We equip factories with driverless transport, and need a laser-guided pallet stacker: a small driverless forklift with a robot face. It collects pallets at the ends of production lines, carries them through halls where people also walk, and sets them down on stands and low racking. Staff must be able to stop it from either side, and our fitters must be able to drive it by hand. The face on its front helps people to accept it.

We sell it within complete systems, so it should use parts that our service staff can buy anywhere. It is a middle-priced machine: cost matters, but downtime matters more. Processes and suppliers are open.

| Need | Target or limit |
|---|---|
| Volume | 150 a year |
| Load | 1,400 kg, centred 600 mm from the fork heel |
| Pallets | ISO 6780, 1,200 x 1,000 mm, entered along their length; openings 720 mm across, 160 mm apart, 100 mm high, open to the floor |
| Fork height, raised | at least 2,300 mm |
| Lifting speed, laden | at least 100 mm/s |
| Travel in lanes closed to people | at least 1.1 m/s |
| Travel among people | at least 0.4 m/s nose first, 0.25 m/s forks first |
| Turning radius | at most 2,000 mm |
| Width; length | at most 950 mm; 2,700 mm |
| Height, mast lowered | at most 2,400 mm, for doors |
| Mass with battery | at most 950 kg |
| Floor | dry indoor concrete, hollows to 5 mm, crossfall to 2 % |
| Wall reflectors | about 2,100 mm high |
| Supply | 48 V, 8 running hours a day, charging in pauses |
| Robot face | at least 500 mm tall in view |
| Safety | ISO 3691-4 |

---

**Keeping the load between the wheels**

The load comes first: 1,400 kg is 13.7 kN, 600 mm out from the fork heel. A counterbalanced truck needs nothing under the pallet. But at the 950 kg limit its own centre of mass would have to lie 1,400 x 600 / 950 = 884 mm ahead of an axle at the heel, only to balance, and the length limit leaves about 1,550 mm for the body. There would be no reserve. The pallets are open to the floor, so I run two legs under the forks instead. The pallet switch acts 43 mm before the heel, so that no pallet climbs the heel's 35 mm radius. An evenly loaded pallet is therefore centred at 643 mm, and I rate the truck there; rated at 600 mm, it could by moment take only about 1,300 kg of such a load. With a wheelbase of 1,256 mm the load's centre lies 62 mm beyond the load rollers' axis, and takes only 1,400 x 62 / 1,256 = 69 kg off the drive end.

Four 80 mm polyurethane rollers in two rocking bogies fit the openings. Even with the whole truck on them, each would carry 540 kg of its 700. The legs are 100 x 60 x 10 mm box section, stiffened by 10 mm cheeks. The payload alone bends each by 7,210 N x 662 mm at the mast base, about 93 MPa.

The forks are 680 mm across and 280 mm apart, which leaves 20 mm a side outside and 60 mm inside. Each has two 20 mm bars of S355 that pass the leg's cheeks with 8 mm a side. At the heel they are 70 mm deep, and alone they bear 6,867 x 643 / (2 x 20 x 70² / 6) = 135 MPa. Blade and shank are one laser-cut plate, so no weld crosses the heel.

**Lifting higher than the door**

The carriage reaches about 515 mm above the forks. A single-stage mast for 2,300 mm would therefore stand 2,800 mm high, and the door allows 2,400. I use two stages: cylinders raise the inner mast by 1,250 mm, and two leaf chains double that at the forks.

The cylinders carry twice the load and carriage, plus the inner mast. At an estimated 125 kg for each of the two, that is (2 x 1,525 + 125) x 9.81 = 31.1 kN. Two 35 mm bores at 190 bar give 34.7 kN after seal losses. The pump's 6.5 l/min moves them at 56 mm/s, and the forks at 112 mm/s. One central cylinder would mean fewer parts, but it would stand in the middle of the mast. Two slim ones outside the uprights leave that space open.

The rods are 30 mm thick and stand 1,313 mm out of their glands at full height. Pinned at both ends, each buckles at 48 kN and carries 16. A 20 mm rod would buckle at 9 kN. Each BL446 chain carries 7.5 kN and breaks at 44.5.

The track rollers are the tightest point. At full height the payload presses each roller of the inner mast with 13,734 x 838 / (2 x 429) = 13.4 kN. On a 24 mm contact width that is about 680 MPa, and about 700 with the carriage's own weight. The S355 channels bear 750. With the pull of the chain anchors, the payload bends the outer uprights by 13,734 x 870 / (2 x 67,400) = 89 MPa. Flat doublers back the rear flanges at the top, where the upper rollers end their travel.

**A wheel that steers under a standing motor**

To turn about the load rollers, the drive wheel must swing 90° each way. If the motor swung with it, its heavy cables would flex at every turn. I bolt the motor upright on the drive plate, with its pinion on the steering axis. A 4:1 spur stage and a 7:1 bevel stage follow it round. The price is a small creep: with the rotor held, 90° of steering rolls the wheel by 90/28 = 3.2°, or 6 mm.

The 5 N m motor gives 125 N m at the wheel after losses, or 1,090 N at the 230 mm tyre. Rolling 2,140 kg at 2 % resistance takes 420 N. At nearly 3,000 rpm the truck runs 1.28 m/s. For steering, scrubbing a standing tyre takes about 4,000 x 0.7 x 75 mm / 4 = 53 N m. A 400 W servo through 215:1 gives 245 N m and 84°/s, on a crossed roller bearing.

Two castors steady the nose. Rigid ones would lift the drive wheel in a hollow, so they are sprung, with 76 N/mm each. Nose first, the castors trail toward their arms' pivots and press on a shorter lever than the springs, with 2 x 610 x 158 / 123 = 1,570 N in all. A 5 mm hollow then shifts 2 x 76 x 5 x (158 / 123)² = 1,250 N from a tyre that carries an estimated 2.6 to 3.2 kN under the full load. The arms meet a stop after 11 mm, which limits the truck's lean.

**Stopping among people**

The safety scanner stands in a recess of the hood, and looks over a person who is lying down. A scanner low in the nose would have to look through the bumper. So I keep it high, and let a sprung polycarbonate band meet what it misses. The band has 250 mm to give before it reaches its switches. At 0.4 m/s the truck rolls up to 5 mm before a switch opens, and 28 mm more before the brake closes. At worst the drive tyre then stands in a 5 mm hollow, with 2,580 - 1,250 = 1,330 N on it, and the floor falls by 2 %, which cancels the rolling resistance. With 0.6 of grip, 2,140 kg stop in 171 J / (0.6 x 1,330 N) = 214 mm. That makes 247 mm, 80 more than a band with 167 mm to give would allow. Only 3 mm are left, but braking also presses the nose down, and I haven't counted the grip that this adds. From 0.5 m/s it would be 375 mm, so the safety controller holds the truck to 0.4 m/s among people, and 0.3 m/s forks first; full speed is for closed lanes.

The control box hangs on the mast above the hood, with the navigation scanner on top. One stop button is on its left end, and another on a side box under its right end. A pendant allows driving by hand. Between box and hood, a clear guard carries the face, a flat acrylic cut-out.

**What 150 a year allows**

Chassis, mast and carriage are laser-cut plate and sawn section, mostly in S355, welded. The drive head is welded first, while its ends are open, so that the castor pins' holes can be reamed in line and the bearing seats faced. Gear case and cover are machined from continuously cast iron bar, which saves patterns. Hood and nose cover are vacuum-formed ABS, since injection tools would not pay; the process asks for draft, here 2.5 to 4°, and round edges. The control box is bent sheet.

Motors, bevel set, bearings, chains, rollers, power pack, battery, controllers and scanners are bought. The trunk cable climbs beside the right cylinder. The fork cable runs over a pulley beside the right chain, and a sprung plunger keeps it taut as the chains stretch. Each cylinder port has a hose-burst valve.

After paint come bogies and castors, the drive unit from below, the motor from above, then cylinders and mast, electrics, guard, scanner, nose cover, bumper and control box. Hood, battery and lid go on last because they come off for service, and no lead is tied to the hood. As the tyre wears, 2 mm shims come out above the castors.

**Against the brief**

- Load: not shown yet for 1,400 kg at 643 mm, where a full pallet is centred. The fork bars bear 135 MPa and the outer uprights 89, where S355 yields at 345, but the welds' fatigue is still to be worked out. The track rollers press with 700 of the 750 allowed, on estimated weights, and exceed it if one side takes over 57 % of the load; they must stand further apart, or run on harder tracks. Nose first, the drive end keeps about 2.6 kN on its tyre and 1.6 kN on the castors, and braking forks first can't lift it, since only that tyre brakes. Stability with the load raised is still to be tested.
- Pallet entry: met, with lowered forks 90 mm high.
- Stands and low racking: open. The legs run in below the load, so the floor there must be free 600 mm across and over 84 mm high; the buyer has still to say whether it is.
- Fork height: met, 2,590 mm. Lifting speed: met, 112 mm/s.
- Travel: met in closed lanes at 1.28 m/s. Nose first among people: 0.4 m/s is met by calculation, as the worst stop takes 247 of the bumper's 250 mm; with so little left, to be tested. Forks first among people: not met, since 0.3 m/s needs the detection of people, and must then be tested.
- Turning radius: met, about 1,895 mm over the bumper.
- Width: met, 843 mm over the height encoder's bracket. Length: met, 2,460 mm. Height: met, about 2,120 mm.
- Mass: estimated at 740 kg from stackers of this class, but the parts as drawn add up to roughly 850 kg. Both would pass; to be weighed.
- Floor: to be tested. I estimate that a bogie lifts at about 6 % side slope with the load fully raised.
- Reflectors: met, the scanner's window spans 2,078 to 2,110 mm. Once the inner mast has risen about 180 mm, it blocks part of the view to the rear. Which reflectors the scanner then still sees must be worked out for each place where the truck lifts.
- Supply: 48 V is met. The 5 kWh battery allows 630 W on average over 8 hours without charging; to be tested on the site's duty. In pauses, a charger is plugged into the 80 A socket by hand.
- Face: met, about 640 mm in view.
- ISO 3691-4: not met forks first, the rest to be tested. Forks first, no safety scanner looks ahead, only two short-range sensors in the fork tips. Safety-rated detection of people must cover that path, with and without a pallet; where it can sit has to be worked out, and it may cost some width or length.
- Volume: 150 a year is three trucks a week, which suits these processes; the welding hours aren't worked out yet. Price: not costed.
- Parts to buy anywhere: bearings, seals and chains are standard; sources for the bevel set and the slewing bearing must still be found.

The model that follows still lacks the detection ahead of the forks. I won't release the truck without it.

design.py (build123d, millimetres) builds the pieces and their assembly, and ends with product, the parts list, where each made piece names the folder of its shop programs. Its other words: bodies: what moves as one, the first standing still; joins: how the copies of a body hold; joints: a tree, each at 0 in the pose drawn; stops: copies that meet at the end of a range; couples: gears, screws, belts and cables; rolls: how it runs on the floor; springs: their two ends; cables: drawn only; order: each copy with the way it comes from, and how far; show: about six seconds of the product at work; along: threaded on before the wire is fixed; carries: the load of its use; yearly: how many are made in a year; spec: the ratings, loads, sizes and flows of such a product; drives: what moves each axis; tools: tool points with their payload; tolerances: datums, sizes and fits that matter, by piece. Part 1 of 7:

FILE: design.py
"""Laser-guided pallet stacker for 1,400 kg. The bumper points to -y, the forks to +y; mast and carriage sizes are given fully lowered."""

import math
from functools import cache

from build123d import *


def sin(degrees):
    return math.sin(math.radians(degrees))


def cos(degrees):
    return math.cos(math.radians(degrees))


def tan(degrees):
    return math.tan(math.radians(degrees))


X, Y, Z = Vector(1, 0, 0), Vector(0, 1, 0), Vector(0, 0, 1)
SIDES = (-1, 1)  # left, right

# Standard parts
PITCH = {3: 0.5, 4: 0.7, 5: 0.8, 6: 1, 8: 1.25, 10: 1.5, 12: 1.75, 16: 2}
CLEAR = {3: 3.4, 4: 4.5, 5: 5.5, 6: 6.6, 8: 9, 10: 11, 12: 13.5, 16: 17.5}
CAP_HEAD = {3: 5.5, 4: 7, 5: 8.5, 6: 10, 8: 13, 10: 16, 12: 18}  # ISO 4762
BUTTON_HEAD = {4: 7.6, 5: 9.5, 6: 10.5, 8: 14}  # ISO 7380
SUNK_HEAD = {10: 22.4}  # ISO 10642, 90 degrees
HEX_KEY = {3: 2.5, 4: 3, 5: 4, 6: 5, 8: 6, 10: 8, 12: 10}
NUT = {4: (7, 3.2), 6: (10, 5.2), 8: (13, 6.8), 16: (24, 14.8)}  # ISO 4032: across flats, height
CIRCLIP = {14: (13.4, 1), 20: (19, 1.2), 25: (23.9, 1.2)}  # DIN 471: groove, thickness
CIRCLIP_EARS = {14: (3.5, 2.1, 1.7, 3.4, 3.3), 20: (4, 2.6, 2, 4, 3.6), 25: (4.4, 3, 2, 4, 4.2)}  # lug, back, plier hole, lug's width, gap
KEY = {14: (5, 5, 3), 20: (6, 6, 3.5), 35: (10, 8, 5)}  # DIN 6885: width, height, depth in the shaft
KEYWAY_PLAY = 0.05  # D10, in a hub
G14, G14_PITCH = 13.157, 1.337  # ISO 228 G1/4
PANEL_HOLE, PANEL_THREAD = 22.3, 22  # IEC 60947-5-1 control devices
B6204, NNF5005 = (20, 47, 14), (25, 47, 30)  # bore, outside, width
B32005, B32006, B32008 = (25, 47, 15), (30, 55, 17), (40, 68, 19)
PRESS, BALL_PRESS, SEAL_PRESS = 0.04, 0.01, 0.2  # on the diameter: pins, gears and taper roller bearings; ball bearings (k5, N7); cased seals
SHEAVE_PRESS = 0.02  # N7, which leaves the sheaves' roller bearings their play
TYRE_PRESS = 0.1
CLIP_END, CLIP_PLAY, SET_SHIM = 5, 1, 1  # a pin's end beyond its hub; what its circlip groove allows for welding; the shim packs that set the bevel gears

# Lift
STROKE = 1250  # of the cylinders; the forks rise twice as far
RISE = 265
PAYLOAD, LOAD_CENTRE = 1400, 643  # the pallet switch stops a full pallet 43 before the heel

# Chassis
BODY_HALF, SIDE_T, CLEARANCE = 400, 6, 45
INSIDE = BODY_HALF - SIDE_T
KNEE, KNEE_SLANT, SIDE_LEAN, SIDE_BEND_R = 345, 20, 2, 15  # the knee rises toward the mast, so that the plates stand 8 clear of the cylinders
SIDE_OUTLINE = [(30, CLEARANCE), (30, 722), (-465, 832), (-518, 570), (-550, 310), (-550, CLEARANCE)]
SIDE_CROWN_R = 115
FRONT_WALL_Y, FRONT_WALL_T, FRONT_EAR_TOP = -280, 10, 815
REAR_WALL_Y, REAR_WALL_T, REAR_WALL_HALF = -25, 8, 352
BAY_Y = FRONT_WALL_Y + FRONT_WALL_T
FLOOR_T, BASE_T, BASE_END = 10, 20, 124
STAY_Z, STAY_T, STAY_X, STAY_FRONT_X, STAY_FREE, STAY_PLAY = 710, 10, 294, 330, 130, 3  # the mast stays; the battery lifts out between them
DECK_Z, DECK_T, DECK_HALF, DECK_FRONT = 324, 20, 320, -565  # the drive plate
DECK_TOP = DECK_Z + DECK_T
DECK_FACING, DECK_SEAT_D, GEARBOX_SEAT_D = 1, 196, 116  # the seats of slewing bearing, motor and steering gearbox, faced after welding
MOTOR_Z = DECK_TOP - DECK_FACING
DECK_TONGUE_HALF, DECK_TONGUE_END = 40, -718
BOW_Z, BOW_T, BOW_WIDE = 215, 15, 38
GROMMET_HOLE, SMALL_GROMMET_HOLE, GROMMET_WALL = 30, 16, 3.5
WALL_GROMMETS = [(x, 788) for x in (-110, 125, -60, 175)]  # trunk, battery, encoders, charging
TRUNK_SLOT_AT, TRUNK_SLOT = (350, 575), (100, 44)
TRUNK, SCANNER_LEAD, CABLE_TIES = (341, -6.5, 12), (351, -9, 6), (880, 1100, 1300)  # x, y and diameter beside the right cylinder; heights
SPEED_LEAD, ANGLE_LEAD, HEIGHT_LEAD = (357, -7.5, 5), (362.5, -7, 5), (367.5, -5.5, 4)  # of the traction, steering and fork height encoders, likewise
CHARGE_AT, CHARGE_FLANGE, CHARGE_BODY, CHARGE_SCREWS = (-150, 670), (70, 4), (48, 45), 56  # the charging socket in the right side plate: y, z; square, thick; across, deep

# Legs and load rollers
FORK_X = 240  # forks 680 across and 280 apart, for the openings of an ISO 6780 pallet of 1,200 x 1,000, which are 720 across and 160 apart
LEG_W, LEG_H, LEG_WALL, LEG_R, LEG_Z, LEG_END = 100, 60, 10, 15, 20, 676
LEG_TOP = LEG_Z + LEG_H
CHEEK_T, CHEEK_LAP, CHEEK_END, CHEEK_TOP = 10, 760, 912, 84  # the cheeks stiffen the legs as far as the mast; the lowered forks rest on them, clear of the rollers
CHEEK_X = (LEG_W + CHEEK_T) / 2
TOE, TOE_Y, TOE_Z = (40, 20, 5), 906, 44
WHEELBASE = 1256
ROLLER_D, ROLLER_W, ROLLER_STEP = 80, 74, 53
SHIM_T, BOGIE_T, BOGIE_HIGH = 2, 10, 36
BOGIE_HALF = ROLLER_W / 2 + SHIM_T + BOGIE_T
BOGIE_TAIL, BOGIE_SWING, BOGIE_PIN_L = 112, 4, LEG_W + 2 * CHEEK_T
PIN_HOLE = B6204[0]
PIN_D, PIN_DIMPLE, PIN_SCREW = PIN_HOLE - 0.03, (5.5, 1.5), (5, 8)  # the axles slide in, and set screws hold them by their dimples
BOGIE_BUSH = (PIN_HOLE, 23, BOGIE_T)  # ISO 3547: bore, outside, long

# Sprung castors
CASTOR_X, CASTOR_D, CASTOR_W, CASTOR_H, CASTOR_TRAIL = 280, 125, 50, 155, 35
CASTOR_PLATE, CASTOR_HOLES, CASTOR_SHIM, CASTOR_SHIMS = (85, 100, 4), (60, 80), 2, 3
ARM_Z = CASTOR_H + CASTOR_SHIMS * CASTOR_SHIM
ARM_HALF, ARM_T, ARM_BEND_R, ARM_TOP, ARM_FRONT, ARM_BACK = 54, 6, 8, 232, -218, 22
ARM_PIVOT_Y, ARM_PIVOT_Z, ARM_STOP, ARM_LIFT = -312, 204, 85, 6
ARM_SWING = math.floor(10 * math.degrees(ARM_LIFT / ARM_STOP)) / 10
GUSSET_T, GUSSET_Z, GUSSET_FRONT = 10, 172, -428
GUSSET_HALF = ARM_HALF + 1 + GUSSET_T
CASTOR_PIN_D, CASTOR_PIN_ENDS = PIN_HOLE - 0.1, (-GUSSET_HALF - 8, GUSSET_HALF + 2)
KEEPER_T, KEEPER_W, KEEPER_GROOVE, KEEPER_PLAY, KEEPER_SCREWS = 3, 24, 15, 0.3, 30  # one plate holds both pins of a castor by their grooves
CASTOR_PIN_GROOVE = (-GUSSET_HALF - KEEPER_T - KEEPER_PLAY, -GUSSET_HALF + KEEPER_PLAY)
SPRING_D, SPRING_WIRE, SPRING_COILS, SPRING_PRELOAD = 55, 9, 9, 8  # 610 N each and 76 N/mm, which leaves the drive tyre at least six tenths of the load at this end
SPRING_FITTED = DECK_Z - ARM_Z - ARM_T
SEAT_D, SEAT_H = 35, 20

# Drive unit, about the steering axis
DRIVE_Y = -470
BOGIE_Y = DRIVE_Y + WHEELBASE
WHEEL_D, WHEEL_W, RIM_D, RIM_BORE = 230, 75, 180, 160
AXLE_Z = WHEEL_D / 2
WEB_X, FLANGE_HALF, FLANGE_D, WHEEL_PCD, WHEEL_PILOT = -21, 7, 104, 80, 45
SEAL = (50, 68, 8)
SNOUT_X, SNOUT_D, SEAL_X, WHEEL_BEARING_X = 10, 92, 11, 21
CASE_X, CASE_END, CASE_R, CASE_TAPER, CASE_TOP, CHAMBER_X, CHAMBER_D, THROAT_D = 42, 112, 94, 10, 238, 52, 162, 58
COVER_T, COVER_SPIGOT, COVER_BOSS, COVER_END, COVER_PCD, COVER_THROAT = 12, 8, 70, 150, 175, 47
COVER_ANGLES = [22.5 + 45 * k for k in range(8)]
COVER_RING, COVER_GROOVE, COVER_GROOVE_X = (157, 2.5), (158, 3.3), 106  # O-ring: bore, cord; groove: floor, width. Squeezed by a fifth
DRAIN_R, FILLER_AT, FILLER_SINK, FILLER_ACCESS = 68, (129, 18), 2, 24
OIL_WAYS, OIL_WAY_D = [(77, -42), (77, 42)], 9  # join the gear pan to the chamber
CROWN_X, CROWN_END, CROWN_SEAT, COVER_BEARING_X, SHAFT_BODY_D, SHAFT_END = 60, 102, 35, 114, 39, 140
LOCK_NUT_X = COVER_BEARING_X + B32006[2]
SHAFT_SPACER_D, PINION_SPACER_D = 38, 32  # spacers and shims at the small ends of the 32006 and the 32005 stay inside their cages
CROWN_KEY_X, CROWN_KEY, PULLER_PCD = 80, 36, 76
BEVEL_MODULE, CROWN_TEETH, BEVEL_RATIO, BEVEL_FACE = 3.75, 42, 7, 26  # 1.9 kN on the teeth at rated torque, 5.7 kN at peak
CROWN_R = BEVEL_MODULE * CROWN_TEETH / 2
CROWN_INNER_R = CROWN_R - BEVEL_FACE
SPUR_MODULE, MOTOR_TEETH, SPUR_TEETH, BACKLASH = 1.5, 20, 80, 0.12
SPUR_X = SPUR_MODULE * (MOTOR_TEETH + SPUR_TEETH) / 2
SPUR_Z, SPUR_W, MOTOR_PINION_W = 254, 18, 20
SLEEVE_D, SLEEVE_L, SLEEVE_RIB, PINION_THROAT = 56, 36, 12, 46  # the pinion's bearings stand back to back in a sleeve, which lifts out for shimming
SLEEVE_Z = CASE_TOP - SET_SHIM - SLEEVE_L / 2
SLEEVE_FLOOR = CASE_TOP - SLEEVE_L - 2 * SET_SHIM
PINION_COLLAR_Z, PINION_NUT_Z = (SLEEVE_Z + way * (SLEEVE_RIB / 2 + B32005[2]) for way in SIDES)
PAN_D, PAN_T, PAN_FLOOR, PAN_POCKET_D, PAN_PINION_D = 290, 38, 10, 127, 44
PAN_TOP = CASE_TOP + PAN_T
PAN_SCREWS = [(x, y) for x in (55, 99) for y in (-42, 42)]
PAN_DOWELS = [(77, -57), (77, 57)]
RING_MODULE, RING_TEETH, STEER_TEETH, STEER_GEARBOX = 2.5, 123, 20, 35
RING_LIP, RING_WEB, RING_T, RING_HOLE, RING_PCD = 3, 12, 27, 46, 270
RING_ANGLES = [22.5 + 45 * k for k in range(8)]
MOTOR_SEAL, MOTOR_SEAL_Z = (35, 52, 7), RING_WEB - 2  # wide enough to let the motor pinion through
SLEW_BORE, SLEW_D, SLEW_T, SLEW_TRACK, SLEW_INNER_PCD, SLEW_OUTER_PCD, SLEW_HOLES, SLEW_SINK = 115, 240, 28, 178, 139, 217, 12, 8.6
REGISTER = 0.1  # play of the pan and the slewing bearing in the steering ring
SLEW_Z = PAN_TOP + RING_WEB
SLEW_SPACER_D, SLEW_SPACER_T, SLEW_SPIGOT, MOTOR_PILOT = 164, DECK_Z + DECK_FACING - SLEW_Z - SLEW_T, 6, 100
STEER_RANGE, STOP_R, STOP_PIN, STOP_PIN_L, DOG_TOP = 90, 135, 16, 35, 320
STOP_ANGLES = (90 - 100, 90 + 100)
STOP_HOLE = STOP_PIN - 0.02  # a press fit for the two m6 stop pins that hang in the drive plate
STEER_ANGLE, STEER_REACH = 150, RING_MODULE * (RING_TEETH + STEER_TEETH) / 2
STEER_X, STEER_Y = STEER_REACH * cos(STEER_ANGLE), DRIVE_Y + STEER_REACH * sin(STEER_ANGLE)
STEER_PINION_Z, STEER_PINION_W, STEER_KEY = 274, 30, 25
GEARBOX_PILOT, GEARBOX_PCD, GEARBOX_H, GEARBOX_FLANGE = 60, 96, 105, 10
SERVO_SQUARE, SERVO_PILOT, SERVO_PCD, SERVO_H, SERVO_FLANGE = 60, 50, 70, 130, 8
MOTOR_D, MOTOR_H, MOTOR_FLANGE, MOTOR_FLANGE_T, MOTOR_PCD, MOTOR_NOSE = 140, 226, 190, 14, 170, 44
MOTOR_TOP = MOTOR_Z + MOTOR_H
BRAKE_D, BRAKE_H, BRAKE_PCD, ENCODER_D, ENCODER_H, ENCODER_EARS = 128, 48, 112, 58, 30, 72
SHORT_KEY = 16

# Mast
TRACK, CHANNEL_FLANGE, CHANNEL_WALL = 90, 45, 13  # S355 tracks, which bear 750 MPa against the 700 of the rollers at the rated load
CHANNEL_DEEP = TRACK + 2 * CHANNEL_WALL
OUTER_X, INNER_X, INNER_Y = 333, 285, 4
MAST_FOOT, OUTER_TOP, INNER_TOP = LEG_TOP + BASE_T, 1850, 1860
MAST_Y = CHANNEL_DEEP / 2
CARRIAGE_Y = MAST_Y + INNER_Y
TIE_T, TIE_HALF, TIE_H, LOW_TIE_Z, TOP_TIE_Z = 15, 320, 120, 300, 1580
INNER_TIE_T, INNER_TIE_Z = 12, 200
DOUBLER_T, DOUBLER_L = 10, 180  # backs the rear flange at the top of each outer upright
CAP_T, CAP_HALF, CAP_FRONT, CAP_BACK, CAP_CUT = 25, 388, -45, 122, 40
MAST_ROLLERS, CARRIAGE_ROLLERS = (146, 575), (146, 560)  # heights
TRACK_ROLLER_D, TRACK_ROLLER_W, TRACK_HUB, TRACK_REACH = 88.9, 28, 45, 34.8  # the thrust roller's eccentric sets its reach from 34 to 35.5, to 0.2 of play at the welded web
CHAIN_X, CHAIN_D, CHAIN_W = 185, 12, 23  # leaf chain BL446, ISO 4347 LH0846: pitch 12.7, breaks at 44.5 kN and carries 7.5
SHEAVE_Y, SHEAVE_R, SHEAVE_W, SHEAVE_D, SHEAVE_GROOVE, SHEAVE_SPACER = 66, 40, 34, 88, 24, 4  # the tread is 5.4 pitches across
SHEAVE_DROP = 50  # the cap lies 6 over the flanges, and keeps a slack chain on
FRONT_STRAND_Y, REAR_STRAND_Y = SHEAVE_Y - SHEAVE_R, SHEAVE_Y + SHEAVE_R
SHEAVE_Z = INNER_TOP - SHEAVE_DROP
HANGER_T, HANGER_R, SHEAVE_PIN_HEAD = 8, 32, 6
SHEAVE_PIN_D = NNF5005[0] + BALL_PRESS
HANGER_HOLE = round(SHEAVE_PIN_D - PRESS, 2)
HANGER_HALF = NNF5005[2] / 2 + SHEAVE_SPACER + 0.2 + HANGER_T
PULLEY_W, PULLEY_D, PULLEY_BORE, FORK_CABLE_D = 15.5, 90, 10.1, 6
PULLEY_SEAT = CHAIN_X - HANGER_HALF - SHEAVE_PIN_HEAD
FORK_CABLE_X, FORK_CABLE_Z = PULLEY_SEAT - 8, 1720
CABLE_BRACKET, CABLE_BRACKET_TOP, CABLE_BRACKET_SCREWS = (26, 3, 40), 1750, (1660, 1688)  # wide, thick, reach
ANCHOR_BLOCK, ANCHOR_Z, ANCHOR_STUD, ANCHOR_HEAD = (52, 42, 60), 1660, 140, 40
SPRING_PIN, SPRING_PIN_Z = (4, 24, 0.8, 0.75, 0.48), 6  # ISO 8752: across, long, wall, taper, slot; from the end of a chain anchor, whose nuts it keeps on
ANCHOR_SCREWS = [(x, z) for x in (-17, 17) for z in (-18, 18)]
FRONT_ANCHOR_Z, REAR_ANCHOR_Z, MAST_SWITCH, MAST_SWITCH_HOLES = 1730, 350, (40, 12, 26), 30
WIRE_EAR, WIRE_EAR_SCREWS, WIRE_X, WIRE_Y = (45, 60, 25), 36, 402, 30
WIRE_BOX = (76, 1560, 56, 100, 52)  # y, z, wide, high, deep
FORK_WIRE_BOX, FORK_WIRE = (-135, 60, 60, 100, 80), (-149, 82)  # on the mast base: x, y, wide, long, high; its wire's x and y

# Lift cylinders
RAM_X, RAM_Y, BARREL_D, BORE, ROD_D = 358, 18, 45, 35, 30
LUG_Z, LUG_T, RAM_BASE_H, RAM_SPIGOT, PORT_H, WELD_GROOVE = 260, 20, 55, 8, 34, 4
RAM_FOOT = LUG_Z + LUG_T
HEAD_Z, HEAD_H, HEAD_D, GLAND_THREAD, GLAND_IN, GLAND_H = 1730, 50, 49, 42, 20, 10
BARREL_IN, BARREL_LEAD_IN, BREATHER_Z = 20, 37.5, 24  # seal and guide ring stay in the honed barrel to the end of the stroke
BARREL_SEAT, GLAND_SEAT, GLAND_PILOT, GLAND_VENT = 44, 35.5, 22, 3  # the seats of the head and of the gland's pilot are ground true to the bore, so that the rod runs on its axis
HEAD_SOCKET = BARREL_SEAT + 0.05
BARREL_L = HEAD_Z + BARREL_IN - RAM_FOOT - RAM_BASE_H
GLAND_SEAT_Z = BARREL_L - GLAND_PILOT
PISTON_H, PISTON_D, PISTON_STUD = 140, 34.5, 20  # long, as a stop tube: guide ring and bush stay 145 apart at full stroke
PISTON_LAND, STOP_TUBE_D = 42, 34  # only the guide ring touches the bore
PISTON_TOP = HEAD_Z + HEAD_H - GLAND_IN - GLAND_PILOT - STROKE
PISTON_SEAL, GUIDE_RING = (8, 6, 27), (26, 10, 32)  # from the piston's face, width, groove
WIPER_D, WIPER_H, ROD_BUSH, ROD_BUSH_Z = 38, 5, (34, 20), -16  # ISO 3547: the bush is sold oversize, for a seat in H7 and a rod in f7
ROD_PLAY, ROD_CHROME = 0.03, 0.02
ROD_GROUND_D = round(ROD_D - ROD_PLAY - 2 * ROD_CHROME, 2)  # the chrome brings it to f7
BALL_SEAT_H, ROD_HOLE, ROD_SCREW, ROD_CUSHION = 7, 15, (12, 35, 10, 16, 18, 9), 3  # the cap rocks and floats on the rod's end
ROD_L = INNER_TOP - BALL_SEAT_H - PISTON_TOP
COLLAR_Z, COLLAR_T, COLLAR_R, COLLAR_BORE = 1767, 15, 36, 50  # round the head, so that the weld beads below pass through

# Carriage and forks
BACK_Y, BACK_T, BACK_HALF, BACK_TOP, BACK_R = 134, 20, 380, 515, 60
BACK_FACE = BACK_Y + BACK_T
HEEL_Y, HEEL_R, HEEL_OPEN = 205, 35, 80  # the face of the forks' shanks, the radius at their foot, and how far ahead the forks' flanges begin
FORK_L, FORK_W, FORK_H, FORK_T, FORK_BEND_R, FORK_TOP = 1150, 200, 60, 5, 7, 90
FORK_UNDER = FORK_TOP - FORK_T
FORK_FLAT = FORK_W / 2 - FORK_T - FORK_BEND_R
TIP_R, TIP_ANGLE, TIP_H, TIP_SENSOR_Z, TIP_RELIEF = 45, 15, 40, 65, 6
TIP_Y, TIP_LEG = HEEL_Y + FORK_L - TIP_R, (FORK_W / 2 - TIP_R * cos(TIP_ANGLE)) / sin(TIP_ANGLE)
BAR_T, BAR_TOP, BAR_END, BAR_TIP = 20, 400, 965, 20  # the bars pass the legs' cheeks with 8 a side
FORK_WINDOW = (90, 180)  # over the load rollers
BRACKET_X, BRACKET_T, BRACKET_Y, BRACKET_Z, BRACKET_TOP = 237, 15, 22, 105, 602
CHAIN_LUG_Z, CHAIN_LUG_T, CHAIN_LUG_X, CHAIN_LUG_Y = 280, 20, 126, 72
JUNCTION, PALLET_SWITCH = (70, 200, 60, 100, 36), (0, 125, 50, 72, 36)  # x, z, wide, high, deep
JUNCTION_ENTRY, PALLET_FEELER = (JUNCTION[0], 215), HEEL_Y + HEEL_R + 8 - BACK_FACE - PALLET_SWITCH[4]  # the switch stops the truck before the pallet meets the heels' radius
PLUNGER_D, PLUNGER_PLAY, PLUNGER_TRAVEL, PLUNGER_FLANGE = 16, 0.3, (-10, 50), (25, 4)  # keeps the fork cable taut, and pays out what the chains stretch
PLUNGER_SPRING, PLUNGER_FITTED, PLUNGER_FREE = (22, 1.6, 16), 90, 130  # outside, wire, coils: 15 to 44 N
PLUNGER_Z, PLUNGER_L = CHAIN_LUG_Z - CHAIN_LUG_T / 2 - PLUNGER_FITTED, PLUNGER_FITTED + CHAIN_LUG_T - PLUNGER_TRAVEL[0]

# Covers
WASHER_T = 1.6  # ISO 7093 M6, under screws that bear on plastic
HOOD_WALL, HOOD_RUN_OUT, HOOD_DRAFT, HOOD_LEAN = 3.2, 40, 3, 2.5
HOOD_REAR, HOOD_FRONT, HOOD_FOOT, HOOD_TOP, HOOD_HALF = -295, -750, 268, 845, 394
HOOD_BOW_R, HOOD_CORNER_R, HOOD_EDGE_R, BROW_Y, BROW_R, BROW_SLOPE, CREASE_R = 700, 165, 40, -565, 130, 50, 22
SHELF_Z, SHELF_BLEND_R, FACE_Y, FACE_LEAN, PILLAR_X, PILLAR_Y, PILLAR_R, PILLAR_ANGLE = 352, 30, -632, 4, 340, -665, 90, 74
ARCH_Y, ARCH_Z, ARCH_R, ARCH_DOME, ARCH_EDGE_R = -690, 470, 112, 195, 16
SCOOP_AT, SCOOP_LONG, SCOOP_R, SCOOP_EDGE_R = (-200, -680, 672), 160, 88, 12
NOTCH_HALF, NOTCH_END, NOTCH_R, NOTCH_FLARE_R = 84, -623, 12, 25
HOOD_SCREW_X, HOOD_SCREW_Y, HOOD_ARM_T, HOOD_ARM_Z = 295, -485, 10, 770
ISOLATOR_Y, BEZEL, BEZEL_T, ISOLATOR_HOLE = -440, (70, 125), 3, 46  # the hood lifts off over the red knob
SCANNER_CABLE_Z, SCANNER_CABLE_HOLE, SCANNER_SLOT = 410, 18, 22  # the hole passes the lead's plug; the hood's slot is open below, and lifts off the lead
ISOLATOR_BAR, ISOLATOR_BAR_T, ISOLATOR_Z = (620, 56, 17), 3, 810  # long, wide, high
ISOLATOR, ISOLATOR_NECK, ISOLATOR_SCREWS, ISOLATOR_STUDS = (76, 60, 70), 26, 60, (-22, -50)
BUFFER, BUFFER_ANGLE = 20, 17
REFLECTOR_X, REFLECTOR_Z, REFLECTOR_T = (182, 325), (398, 443), 0.6
NOSE_WALL, NOSE_RUN_OUT, NOSE_DRAFT, NOSE_EDGE_R = 3.4, 30, 3, 20
NOSE_REAR, NOSE_FRONT, NOSE_FOOT, NOSE_HALF, NOSE_BOW_R, NOSE_CORNER_R = -530, -790, 48, 393, 520, 160
LEDGE_Z, LEDGE_WIDE, TONGUE_HALF, TONGUE_R, TONGUE_END = 264, 60, 80, 28, -618
TONGUE_TOP = DECK_TOP + NOSE_WALL
NOSE_SCREW_Z, NOSE_CABLE_X, NOSE_CABLE_Z = BOW_Z + BOW_T / 2, 60, 168
LID_HALF, LID_DEEP, LID_T, LID_BEND_R, LID_LONG, LID_SLOPE, LID_Y, LID_Z = 370, 38, 2, 14, 281, 11, -291, 835
LID_SCREW_Y, LID_SCREW_Z = FRONT_WALL_Y + FRONT_WALL_T / 2, 805
FRONT_WALL_TOP, REAR_WALL_TOP = (LID_Z - LID_T / cos(LID_SLOPE) - (y - LID_Y) * tan(LID_SLOPE) for y in (BAY_Y, REAR_WALL_Y + REAR_WALL_T))  # the lid lies on both

# Bumper and safety scanner
BAND_T, BAND_Z, BAND_H, BAND_END, BAND_CENTRE = 3, 45, 175, -493, -697  # the band has 250 to give before it reaches its switches
STRIP_W, STRIP_T, STRIP_Y, STRIP_SCREWS = 52, 4, -519, (65, 125, 185)
CORD_ANGLES, CORD_Z, BAND_SCREW_AT = (-32, 0, 32), 135, (-18, 65)  # angle and height
BAND_BACK = BAND_T + 0.1 + WASHER_T  # a washer inside the band stands on its rim
CORD_BRACKET_HALF, CORD_BRACKET_T, CORD_BRACKET_DROP, CORD_BRACKET_FOOT = 100, 3, 34, 55
CORD_LUG_X, CORD_LUG_DROP, CORD_LUG_T, CORD_LUG_L, CORD_LUG_HOLE = 70, 15, 12, 40, 22
BUMPER_SWITCH, BUMPER_SWITCH_HOLES = (50, 36, 30), 34
SCANNER, SCANNER_Y, SCANNER_Z = (102, 106, 152), -682, 358
CRADLE_T, CRADLE_BACK, CRADLE_FRONT, CRADLE_TOP, CRADLE_SCREWS = 3, -625, -715, 502, (-698, -648)
CRADLE_FOOT, CRADLE_WING_Z, CRADLE_WING = 90, 12, 42
PAD_HALF, PAD_T, PAD_BACK, PAD_R = 30, 5, -632, 10  # under the cradle's foot, and thicker than the nose cover, which slides out from under it
CRADLE_Z = DECK_TOP + PAD_T
SCANNER_CLAMP, SCANNER_DISPLAY = (-697, -669, 414, 434, 4), (10, 20)  # y from and to, z from and to, thick; wide, high
SCANNER_SCREWS = ((-691, 377), (-645, 428))  # y, z

# Drive compartment and battery bay
HEAT_T, HEAT_X, HEAT_Z = 8, (-350, 180), (405, 765)
HEAT_Y = FRONT_WALL_Y - HEAT_T
HEAT_SCREWS = [(x, z) for x in (-333, 92) for z in (422, 748)]
EAR_T = 4
TRACTION_CONTROLLER, STEERING_CONTROLLER = (0, 670, 150, 180, 62), (-255, 520, 110, 150, 45)  # x, z, wide, high, deep
CONVERTER, HORN, FUSE = (-225, 705, 150, 100, 50), (-135, 590, 66, 100, 38), (137, 708, 44, 104, 36)
MAIN_CONTACTOR, PUMP_CONTACTOR = (137, 595, 60, 104, 66), (137, 480, 60, 104, 66)
CONTROL_FUSE, STEERING_FUSE, PRECHARGE = (92, 680, 26, 90, 20), (91, 555, 26, 90, 20), (91, 468, 26, 72, 24)
ON_HEAT_PLATE = (TRACTION_CONTROLLER, STEERING_CONTROLLER, CONVERTER, HORN, FUSE, CONTROL_FUSE, STEERING_FUSE, PRECHARGE, MAIN_CONTACTOR, PUMP_CONTACTOR)
BOARD_AT, BOARD, BOARD_HOLES, STANDOFF_H = (-35, 472), (160, 90, 1.6), [(u, v) for u in (-75, 0, 75) for v in (-40, 40)], 10
BOARD_CORNER_R, BOARD_HOLE = 3, 3.2
LOOM_HEADER, TRUNK_HEADER, HEADER_H = (33, -8, 63, 25), (-44, -8, 47, 25), 32  # sealed, latched AMPSEAL headers of 35 and 23 ways: place on the board, long, wide
BOARD_COVER, BOARD_COVER_WALL, BOARD_COVER_EARS, BOARD_COVER_SCREWS = (168, 98, 31), 2.5, (196, 4), (182, 70)
BATTERY_PLUG = (30, 690, 56, 150, 26)
PACK_X, PACK_Y, PACK_Z, PACK_BLOCK, PACK_SCREWS = 258, -362, 530, (130, 150, 60), 84
PACK_MOTOR_H, PACK_TANK = 170, (128, 230, 146)  # 4 litres, of which the cylinders take 2.4
PACK_TEE, HOSE_D, HOSE_R, FERRULE, ELBOW_R, BURST_VALVE_L = (40, 34), 13, 75, (8, 35), 20, 52  # the tee's stem and arms; compact hose DN 6 and its least radius; a ferrule's start and length
ADAPTOR_HEX, ADAPTOR_L, TEE_NUT = 8, 22, (12, 28)  # from the port's face: the tee's swivel nut stands clear of the bulkhead, where a spanner reaches it
BATTERY, BATTERY_Y, BATTERY_FOOT, BATTERY_SCREW_X, BATTERY_SCREW_Y = (530, 190, 440), -125, 8, 275, 70  # passes the pendant as it is lifted
BATTERY_Z = LEG_TOP + FLOOR_T

# Mast guard and face
GUARD_T, GUARD_HALF, GUARD_Z, GUARD_TOP, GUARD_SCREW_X, GUARD_SCREWS = 5, 330, 786, 1817, 313, (812, 1150, 1235, 1780)
GUARD_Y = -TIE_T - GUARD_T
GUARD_WASHERS = [(side, z) for side in SIDES for z in GUARD_SCREWS if side < 0 or z not in GUARD_SCREWS[1:3]]  # the holster covers the other two
GUARD_CABLE_AT, GUARD_BOSS_D, GUARD_SPIGOT_D, GUARD_HOLE = (FORK_CABLE_X, FORK_CABLE_Z), 18, 10, 12
FACE_T, FACE_HEAD, FACE_BODY, FACE_CORNER_R = 3, (232, 1196, 1490), (196, 815, 1166), 62  # half width, bottom, top
FACE_NECK, FACE_EAR = 114, (215, 1356, 95)  # ear: centre x, centre z, radius
FACE_ARM = [(190, 1104), (255, 1104), (300, 1078), (326, 1020), (324, 955), (302, 912), (338, 890), (338, 852), (316, 846), (308, 880), (272, 884), (264, 852), (240, 858), (244, 895), (270, 915), (258, 950), (232, 986), (190, 1007)]
PENDANT, PENDANT_X, PENDANT_Z, HOLSTER_T, HOLSTER_TOP = (76, 60, 160), 317, 1130, 3, 1262

# Control box
BOX_HALF, BOX_FRONT, BOX_BACK, BOX_CUT, BOX_R, BOX_Z, BOX_TOP = 360, -405, -115, 120, 60, 1485, 1710
BOX_T, SKIN_T, BOX_FLANGE, SEAM = 4, 2, 34, 1.5
BOX_IN = (BOX_Z + BOX_T, BOX_TOP - BOX_T)
PANEL_X = (-138, 165)
BOX_SPACER_D, BOX_SPACERS = 25, [(x, z) for x in (-275, 275) for z in (1602, 1678)]
COVER_SCREW_Y, COVER_SCREWS = -137, (1520, 1675)
SCREEN_AT, SCREEN, SCREEN_CUT, SCREEN_GLASS = (4, 1614), (206, 150), (188, 132), (124, 96)
BUTTON_X, BUTTON_Z, BUTTON_STEP, LEGEND_T, SOCKET_Z, SOCKET_D = 143, 1665, 44, 1, 1503, 12
LOCK_X, LOCK_Z, LOCK_D = (-163, 190), 1591, 19
GAUGE_Z, GAUGE, GAUGE_CUT, GAUGE_GLASS = 1593, (100, 72), (92, 64), (48, 22)
SIDE_DEVICE_Y, SIDE_LAMP_Z, SIDE_STOP_Z = -192, 1674, 1549
BEACON_AT, AERIALS, CONDUIT_AT, AERIAL_D, AERIAL_STUD = (-212, -200), [(side * 180, -260) for side in SIDES], (-112, -200), 8, 14
SOUNDER_AT, SOUNDER = (-86, -273), (60, 12, 4)
CONDUIT_D, CONDUIT_HOLE, CONDUIT_SEAT = 20, 25.2, 8
PENDANT_GLAND, GLAND_HOLE = (245, -190), 12.2
FLOOR_GROMMETS, SPARE_GROMMET = [(315, -170), (312, -215), (272, -152)], (-270, -170)
RAIL_Z, RAIL_HALF, RAIL_SCREWS = 1595, 230, (-218, -91, 218)  # EN 60715 top-hat rail 35 x 7.5
COMPUTER, SAFETY_CONTROLLER, RADIO = (0, 150, 110, 70), (150, 110, 100, 110), (-130, 45, 100, 90)  # x, wide, high, deep
POST, POST_WALL, POST_AT, POST_Z, POST_SCREWS = 30, 4, (287, -250), 1320, (1335, 1440)
STATION, STATION_Z, STATION_WALL, STATION_BUTTONS = (75, 178, 56), 1393, 3, (1455, 1404, 1346)
POST_LEFT, STATION_Y = POST_AT[0] - POST / 2, POST_AT[1] - POST / 2
STATION_X = POST_LEFT + STATION[0] / 2
STRAP, STRAP_Z, STRAP_SCREWS = (56, 82, 1.5), 1403, (30, 62)  # ties the side box to its post
NAV_Y, PEDESTAL_H, PEDESTAL_T, PEDESTAL_D, PEDESTAL_TOP_D, PEDESTAL_FLANGE, PEDESTAL_PCD, PEDESTAL_R = -288, 192, 2, 184, 164, 230, 214, 6
PEDESTAL_ANGLES = range(15, 360, 60)
NAV, NAV_SCREWS_PCD, PEDESTAL_CABLE_Z = (115, 120, 222), 100, 120
PEDESTAL_LEAN = math.degrees(math.atan((PEDESTAL_D - PEDESTAL_TOP_D) / 2 / (PEDESTAL_H - PEDESTAL_T)))
NAV_Z = BOX_TOP + PEDESTAL_H


# ---------------------------------------------------------------- features

def at(x, y, z, up=Z, along=None):
    """A place whose own z points along up."""
    return Plane((x, y, z), x_dir=along or (Y if abs(up.X) > 0.9 else X), z_dir=up).location


def polar(r, angle):
    return r * cos(angle), r * sin(angle)


def block(x0, x1, y0, y1, z0, z1, mode=Mode.ADD):
    with Locations(((x0 + x1) / 2, (y0 + y1) / 2, (z0 + z1) / 2)):
        Box(abs(x1 - x0), abs(y1 - y0), abs(z1 - z0), mode=mode)


def boss(d, z0, z1, mode=Mode.ADD):
    with Locations((0, 0, (z0 + z1) / 2)):
        Cylinder(d / 2, abs(z1 - z0), mode=mode)


def bore(d, z0, z1):
    boss(d, z0, z1, Mode.SUBTRACT)


def tapped(d, depth, pitch=None):
    """A blind thread, with its core hole three pitches deeper."""
    pitch = pitch or PITCH[d]
    bore(d, 0, -depth)
    bore(round(d - pitch, 1), 0, -depth - 3 * pitch)


def countersunk(d, depth):
    """A clearance hole with the seat of a countersunk head."""
    bore(CLEAR[d], 0, -depth)
    Cone(0, SUNK_HEAD[d] / 2, SUNK_HEAD[d] / 2, align=(Align.CENTER, Align.CENTER, Align.MAX), mode=Mode.SUBTRACT)


def outline(corners, plane=Plane.XY):
    """A polygon; a third figure rounds that corner."""
    with BuildSketch(plane) as sketch:
        Polygon(*[c[:2] for c in corners], align=None)
        for u, v, r in (c for c in corners if len(c) > 2):
            fillet(sketch.vertices().sort_by_distance((u, v, 0))[0], r)
    return sketch.sketch


def both_halves(corners):
    """The right half of an outline, and its mirror image."""
    return [*corners, *((-c[0], *c[1:]) for c in reversed(corners))]


def section(*corners):
    """Half the section of a round piece, as (diameter, z); a third figure chamfers that corner."""
    with BuildSketch(Plane.XZ) as sketch:
        Polygon(*[(c[0] / 2, c[1]) for c in corners], align=None)
        for d, z, size in (c for c in corners if len(c) > 2):
            chamfer(sketch.vertices().sort_by_distance((d / 2, z, 0))[0], size)
    return sketch.sketch


def bent(corners, t, r, plane):
    """The section of a sheet t thick along a middle line, bent with the inside radius r."""
    with BuildSketch(plane) as sketch:
        with BuildLine():
            FilletPolyline(*corners, radius=r + t / 2)
        trace(line_width=t)
    return sketch.sketch


def teeth(module, count):
    """An involute spur gear of 20 degrees, with a tooth on the x axis."""
    pitch_r = module * count / 2
    base_r, tip_r, root_r = pitch_r * cos(20), pitch_r + module, pitch_r - 1.25 * module

    def half_angle(r):
        roll = math.acos(min(base_r / r, 1))
        return math.degrees((math.pi * module / 2 - BACKLASH) / (2 * pitch_r) + tan(20) - math.radians(20) - math.tan(roll) + roll)

    form_r = max(base_r, root_r + 0.3 * module)
    flank = [(root_r, half_angle(form_r) + math.degrees(0.15 * module / root_r)), *((r, half_angle(r)) for r in (form_r, pitch_r, tip_r))]
    edges = []
    for k in range(count):
        rising = [polar(r, 360 * k / count - a) for r, a in flank]
        falling = [polar(r, 360 * k / count + a) for r, a in reversed(flank)]
        onward = polar(root_r, 360 * (k + 1) / count - flank[0][1])
        edges += [Edge.make_line(*rising[:2]), Edge.make_three_point_arc(*rising[1:]), Edge.make_line(rising[3], falling[0]),
                  Edge.make_three_point_arc(*falling[:3]), Edge.make_line(*falling[2:]), Edge.make_line(falling[3], onward)]
    return Face(Wire(edges))


def keyway_top(shaft):
    """From the axis to the floor of a hub's keyway."""
    wide, high, deep = KEY[shaft]
    return shaft / 2 + high - deep + 0.3


def keyed_bore(shaft, z0, z1):
    bore(shaft, z0, z1)
    half = (KEY[shaft][0] + KEYWAY_PLAY) / 2
    block(0, keyway_top(shaft), -half, half, z0, z1, Mode.SUBTRACT)


def key_seat(shaft, z, length):
    """The slot for a parallel key, on the +x side of a shaft along z."""
    wide, high, deep = KEY[shaft]
    with BuildSketch(Plane((shaft / 2 - deep, 0, z), x_dir=Z, z_dir=X)) as slot:
        SlotOverall(length, wide)
    extrude(slot.sketch, amount=high, mode=Mode.SUBTRACT)


def bowed(half, rear, front, bow_r, corner_r, draft_angle=0, inset=0, z=0):
    """The plan of the nose: straight sides, a bowed front and round corners."""
    wide, long = half - inset / cos(draft_angle), rear - front + 10
    with BuildSketch(Plane.XY.offset(z)) as plan:
        with Locations((0, front + bow_r)):
            Circle(bow_r - inset)
        Polygon(*both_halves([(wide - long * tan(draft_angle), front - 10), (wide, rear)]), align=None, mode=Mode.INTERSECT)
        fillet(plan.vertices().group_by(Axis.Y)[0], corner_r - inset)
    return plan.sketch


def knee_at(y):
    """The height of the side plates' knee."""
    return KNEE + (y - SIDE_OUTLINE[-1][0]) * tan(KNEE_SLANT)


def inside_at(y, z):
    """Half the width between the side plates."""
    return INSIDE - max(z - knee_at(y), 0) * cos(KNEE_SLANT) * tan(SIDE_LEAN)


def nose_inset(z):
    return (z - NOSE_FOOT + NOSE_RUN_OUT) * tan(NOSE_DRAFT)


def nose_plan(inset, rear, z=0):
    return bowed(NOSE_HALF, rear, NOSE_FRONT, NOSE_BOW_R, NOSE_CORNER_R, inset=inset, z=z)


def on_nose(side, proud=0):
    """The place of a screw on the nose cover: on its left or right corner, or in the middle."""
    out = Vector(side * cos(45), -sin(45) if side else -1, 0)
    corner_x = NOSE_HALF - NOSE_CORNER_R
    corner_y = NOSE_FRONT + NOSE_BOW_R - math.sqrt((NOSE_BOW_R - NOSE_CORNER_R) ** 2 - corner_x ** 2)
    centre, r = (Vector(side * corner_x, corner_y, NOSE_SCREW_Z), NOSE_CORNER_R) if side else (Vector(0, NOSE_FRONT + NOSE_BOW_R, NOSE_SCREW_Z), NOSE_BOW_R)
    normal = out * cos(NOSE_DRAFT) + Z * sin(NOSE_DRAFT)
    return at(*(centre + out * (r - nose_inset(NOSE_SCREW_Z)) + normal * proud), normal, Z.cross(out))


def on_hood(x, y, proud=0):
    """A place on the hood's sloping top."""
    return at(*(Vector(x, y, HOOD_TOP + (y - HOOD_REAR) * tan(HOOD_DRAFT)) + HOOD_UP * proud), HOOD_UP)


def on_ledge(side):
    """The place of a rubber buffer on the nose cover, against the inside of the hood's foot."""
    r = HOOD_BOW_R - (LEDGE_Z + BUFFER - HOOD_FOOT + HOOD_RUN_OUT) * tan(HOOD_LEAN) - HOOD_WALL / cos(HOOD_LEAN) - BUFFER / 2
    return at(side * r * sin(BUFFER_ANGLE), HOOD_FRONT + HOOD_BOW_R - r * cos(BUFFER_ANGLE), LEDGE_Z)


def on_band(angle, proud=0, z=CORD_Z):
    out = Vector(sin(angle), -cos(angle), 0)
    return at(*(Vector(0, BAND_CENTRE, z) + out * (BODY_HALF + BAND_T + proud)), out, Z.cross(out))


def on_facet(proud=0):
    """The middle of the control box's left corner."""
    out = Vector(-cos(45), -sin(45), 0)
    return at(*(Vector(BOX_CUT / 2 - BOX_HALF, BOX_FRONT + BOX_CUT / 2, GAUGE_Z) + out * proud), out, Z.cross(out))


def on_pedestal(side):
    """Where a lead of the navigation scanner enters its pedestal, inside the wall."""
    out = Vector(side * cos(PEDESTAL_LEAN), 0, sin(PEDESTAL_LEAN))
    middle = Vector(side * ((PEDESTAL_D - PEDESTAL_T) / 2 - (PEDESTAL_CABLE_Z - PEDESTAL_T / 2) * tan(PEDESTAL_LEAN)), 0, PEDESTAL_CABLE_Z)
    return at(*(middle - out * PEDESTAL_T / 2), out)


def on_side(y, z):
    """A place on the leaning part of the right side plate."""
    out = X * cos(SIDE_LEAN) + KNEE_PLANE.y_dir * sin(SIDE_LEAN)
    return at(*(Vector(inside_at(y, z) + SIDE_T / 2, y, z) + out * SIDE_T / 2), out, Z.cross(out))


def on_cord_lug(side, proud=0):
    """The place of a screw that holds the cord bracket on the steel of the chassis."""
    return on_nose(0) * Pos(side * CORD_LUG_X, -CORD_LUG_DROP, proud)


def ears(unit):
    """The two fixing holes (x, z) of an electrical unit."""
    x, z, wide, high, deep = unit
    return [(x, z + side * (high / 2 - 7)) for side in SIDES]


KNEE_PLANE = Plane((0, SIDE_OUTLINE[-1][0], KNEE), x_dir=X, z_dir=(0, -cos(KNEE_SLANT), -sin(KNEE_SLANT)))
HOOD_UP = Vector(0, -sin(HOOD_DRAFT), cos(HOOD_DRAFT))
LID_PLACE = Pos(0, LID_Y, LID_Z) * Rot(-LID_SLOPE, 0, 0)


# ---------------------------------------------------------------- chassis

@cache
def side_plate():
    high = SIDE_OUTLINE[2][1]
    corners = [(*c, r) for c, r in zip(SIDE_OUTLINE, (6, 6, SIDE_CROWN_R, 900, 500, 12))]
    with BuildPart() as plate:
        extrude(bent([(-SIDE_T / 2, -high), (-SIDE_T / 2, 0), (-SIDE_T / 2 - high * tan(SIDE_LEAN), high)], SIDE_T, SIDE_BEND_R, KNEE_PLANE), amount=high, both=True)
        extrude(outline(corners, Plane.YZ), amount=50, both=True, mode=Mode.INTERSECT)
        with Locations(*[at(0, STRIP_Y, z, X) for z in STRIP_SCREWS]):
            Hole(6 / 2)  # M6
    return plate.part


@cache
def make_side_plate_right():
    with BuildPart() as plate:
        add(side_plate())
        with Locations(Pos(X=-BODY_HALF) * on_side(*CHARGE_AT)):
            Hole(CHARGE_BODY[0] / 2 + 0.5, 2 * SIDE_T)
            with GridLocations(CHARGE_SCREWS, CHARGE_SCREWS, 2, 2):
                Hole(5 / 2, 2 * SIDE_T)  # M5
    return plate.part


@cache
def make_side_plate_left():
    with BuildPart() as plate:
        mirror(side_plate(), Plane.YZ)
    return plate.part


@cache
def make_front_bulkhead():
    shoulder, ear_x = 780, LID_HALF - LID_T
    with BuildPart() as wall:
        extrude(outline(both_halves([(INSIDE, CLEARANCE), (INSIDE, knee_at(FRONT_WALL_Y)), (inside_at(FRONT_WALL_Y, shoulder), shoulder), (ear_x, shoulder), (ear_x, FRONT_EAR_TOP), (REAR_WALL_HALF, FRONT_WALL_TOP)]), Plane.XZ), amount=FRONT_WALL_T, dir=Y)
        with BuildSketch(Plane.XZ):
            with Locations((0, 195)):
                RectangleRounded(300, 140, 40)
            with Locations(*WALL_GROMMETS, (PACK_X, PACK_Z)):
                Circle(GROMMET_HOLE / 2)
            with Locations(*[(PACK_X + side * PACK_SCREWS / 2, PACK_Z) for side in SIDES]):
                Circle(CLEAR[10] / 2)
            with Locations(*HEAT_SCREWS):
                Circle(8 / 2)  # M8
            with Locations(*ears(BATTERY_PLUG)):
                Circle(5 / 2)  # M5
        extrude(amount=-FRONT_WALL_T, mode=Mode.SUBTRACT)
        with Locations(*[at(side * ear_x, FRONT_WALL_T / 2, LID_SCREW_Z, X * side) for side in SIDES]):
            tapped(5, 10)
    return wall.part


@cache
def make_rear_bulkhead():
    low, high = STAY_Z - STAY_PLAY, STAY_Z + STAY_T + STAY_PLAY
    notch = [(inside_at(REAR_WALL_Y, low), low), (STAY_X - STAY_PLAY, low, STAY_PLAY), (STAY_X - STAY_PLAY, high, STAY_PLAY), (REAR_WALL_HALF, high)]
    with BuildPart() as wall:
        extrude(outline(both_halves([(INSIDE, LEG_TOP), (INSIDE, knee_at(REAR_WALL_Y)), *notch, (REAR_WALL_HALF, REAR_WALL_TOP, 10)]), Plane.XZ), amount=REAR_WALL_T, dir=Y)
        with BuildSketch(Plane.XZ):
            with Locations(*[(side * RAM_X, RAM_FOOT + PORT_H) for side in SIDES]):
                Circle(GROMMET_HOLE / 2)
            with Locations(TRUNK_SLOT_AT):
                SlotOverall(*TRUNK_SLOT, rotation=90)
        extrude(amount=-REAR_WALL_T, mode=Mode.SUBTRACT)
    return wall.part


@cache
def make_mast_stay():  # takes the upright's pull in its own plane to the side plate and the front bulkhead; its free length lets the upright bend
    edge = [(inside_at(y, STAY_Z + STAY_T), y) for y in (BAY_Y, -STAY_FREE)]
    with BuildPart() as stay:
        extrude(outline([(OUTER_X, 0), (STAY_X, 0), (STAY_X, -STAY_FREE / 2, 100), (STAY_FRONT_X, BAY_Y), *edge, (OUTER_X, 50 - STAY_FREE, 40)]), amount=STAY_T / 2, both=True)
    return stay.part


@cache
def make_battery_floor():
    with BuildPart() as floor:
        block(-INSIDE, INSIDE, BAY_Y, REAR_WALL_Y, 0, FLOOR_T)
        with Locations((0, BATTERY_Y, FLOOR_T)):
            with GridLocations(2 * BATTERY_SCREW_X, 2 * BATTERY_SCREW_Y, 2, 2):
                Hole(8 / 2)  # M8
            with GridLocations(180, 0, 2, 1):
                Hole(50)
    return floor.part


@cache
def make_mast_base():
    with BuildPart() as base:
        extrude(outline(both_halves([(INSIDE, REAR_WALL_Y + REAR_WALL_T), (INSIDE, SIDE_OUTLINE[0][0] + 15, 10), (OUTER_X + 20, BASE_END, 10)])), amount=BASE_T, dir=Z)
        with Locations(*[(x, y, BASE_T) for x, y in ears(FORK_WIRE_BOX)]):
            tapped(5, 10)
    return base.part


def deck_outline():
    rear, front, end = FRONT_WALL_Y - DRIVE_Y, DECK_FRONT - DRIVE_Y, DECK_TONGUE_END - DRIVE_Y
    return outline(both_halves([(DECK_TONGUE_HALF, end, 20), (DECK_TONGUE_HALF, front, 20), (DECK_HALF - 60, front, 20), (DECK_HALF, front + 65, 20), (DECK_HALF, rear)]))

@cache
def make_drive_plate():
    with BuildPart() as plate:
        extrude(deck_outline(), amount=DECK_T, dir=-Z)
        bore(DECK_SEAT_D, -DECK_FACING, 0)
        bore(DECK_SEAT_D, -DECK_T, DECK_FACING - DECK_T)
        Hole(SLEW_BORE / 2)
        with PolarLocations(SLEW_INNER_PCD / 2, SLEW_HOLES):
            CounterBoreHole(CLEAR[8] / 2, 15 / 2, DECK_FACING + 9)
        with PolarLocations(MOTOR_PCD / 2, 4, 45):
            Hole(8 / 2)  # M8
        with Locations((STEER_X, STEER_Y - DRIVE_Y)):
            bore(GEARBOX_SEAT_D, -DECK_FACING, 0)
            Hole(GEARBOX_PILOT / 2)
            with PolarLocations(GEARBOX_PCD / 2, 4, 45):
                Hole(6 / 2)  # M6
        with Locations(*[polar(STOP_R, a) for a in STOP_ANGLES]):
            Hole(STOP_HOLE / 2)
        with Locations(FILLER_AT):
            Hole(FILLER_ACCESS / 2)
        with Locations((0, STOP_R)):
            Hole(12 / 2)  # M12 x 1, zero switch
        with Locations(*[(0, y - DRIVE_Y) for y in CRADLE_SCREWS]):
            Hole(6 / 2)  # M6
    return plate.part


@cache
def make_gusset():
    with BuildPart() as gusset:
        extrude(outline([(FRONT_WALL_Y, GUSSET_Z), (FRONT_WALL_Y, DECK_Z), (GUSSET_FRONT, DECK_Z), (GUSSET_FRONT, GUSSET_Z, 28)], Plane.YZ), amount=GUSSET_T / 2, both=True)
        with Locations(*[at(0, y, ARM_PIVOT_Z, X) for y in (ARM_PIVOT_Y, ARM_PIVOT_Y - ARM_STOP)]):
            Hole(PIN_HOLE / 2)
        with Locations(at(0, ARM_PIVOT_Y - ARM_STOP / 2, ARM_PIVOT_Z, X)):
            with GridLocations(KEEPER_SCREWS, 0, 2, 1):
                Hole(6 / 2)  # M6
    return gusset.part


@cache
def make_bow():  # carries the nose cover
    inset, back = nose_inset(BOW_Z + BOW_T) + NOSE_WALL / cos(NOSE_DRAFT), NOSE_REAR + 50
    with BuildPart() as bow:
        extrude(nose_plan(inset, back, BOW_Z), amount=BOW_T, dir=Z)
        block(-INSIDE, INSIDE, NOSE_REAR + 4, back, BOW_Z, BOW_Z + BOW_T)
        extrude(nose_plan(inset + BOW_WIDE, back, BOW_Z), amount=BOW_T, dir=Z, mode=Mode.SUBTRACT)
        with Locations(*[on_nose(side, -NOSE_WALL) for side in (-1, 0, 1)]):
            tapped(6, 18)
    return bow.part


@cache
def make_cord_lug():  # welded under the bow, it reaches through the nose cover
    top, low = ((on_nose(0) * Pos(Y=(z - NOSE_SCREW_Z) / cos(NOSE_DRAFT))).position for z in (BOW_Z, BOW_Z - BOW_T))
    with BuildPart() as lug:
        extrude(outline([(top.Y, top.Z), (top.Y + CORD_LUG_L, top.Z), (top.Y + CORD_LUG_L, low.Z, 6), (low.Y, low.Z)], Plane.YZ), amount=CORD_LUG_T / 2, both=True)
        with Locations(on_cord_lug(0)):
            tapped(6, 15)
    return lug.part


@cache
def make_hood_arm():
    front, rear = (on_hood(0, HOOD_SCREW_Y + way * 13, -HOOD_WALL).position for way in SIDES)
    with BuildPart() as arm:
        extrude(outline([(FRONT_WALL_Y, HOOD_ARM_Z), (FRONT_WALL_Y, ISOLATOR_Z), (rear.Y, ISOLATOR_Z, 4), (rear.Y, rear.Z), (front.Y, front.Z), (front.Y, HOOD_ARM_Z + 18, 10)], Plane.YZ), amount=HOOD_ARM_T / 2, both=True)
        with Locations(on_hood(0, HOOD_SCREW_Y, -HOOD_WALL), at(0, ISOLATOR_Y, ISOLATOR_Z)):
            tapped(6, 14)
    return arm.part


@cache
def make_leg():
    with BuildPart() as leg:
        with BuildSketch(Plane.XZ):
            RectangleRounded(LEG_W, LEG_H, LEG_R)
            RectangleRounded(LEG_W - 2 * LEG_WALL, LEG_H - 2 * LEG_WALL, LEG_R - LEG_WALL, mode=Mode.SUBTRACT)
        extrude(amount=BAY_Y - LEG_END)
    return leg.part


@cache
def make_leg_cheek():  # about the bogie's pin; it laps the leg's side, and is welded along both of the leg's round corners
    root, end, tip = (y - BOGIE_Y for y in (LEG_END - CHEEK_LAP, LEG_END, CHEEK_END))
    low, high, rest = (z - ROLLER_D / 2 for z in (LEG_Z + 2, LEG_TOP - 2, CHEEK_TOP))
    with BuildPart() as cheek:
        extrude(outline([(root, low + LEG_R, 8), (root + 70, low, 60), (tip, low, 6), (tip, high - 12, 6), (tip - 60, rest, 60), (end + 40, rest, 60), (end, high, 60), (root + 70, high, 60), (root, high - LEG_R, 8)], Plane.YZ), amount=CHEEK_T / 2, both=True)
        with Locations(at(0, 0, 0, X)):
            Hole(PIN_HOLE / 2)
        bore(5, low, 0)  # M5, for the pin's set screw
    return cheek.part


@cache
def make_leg_toe():
    high, deep, wall = TOE
    with BuildPart() as toe:
        block(-LEG_W / 2, LEG_W / 2, -deep, 0, -high / 2, high / 2)
        block(-LEG_W / 2, LEG_W / 2, -deep, -wall, wall - high / 2, high / 2 - wall, Mode.SUBTRACT)
    return toe.part
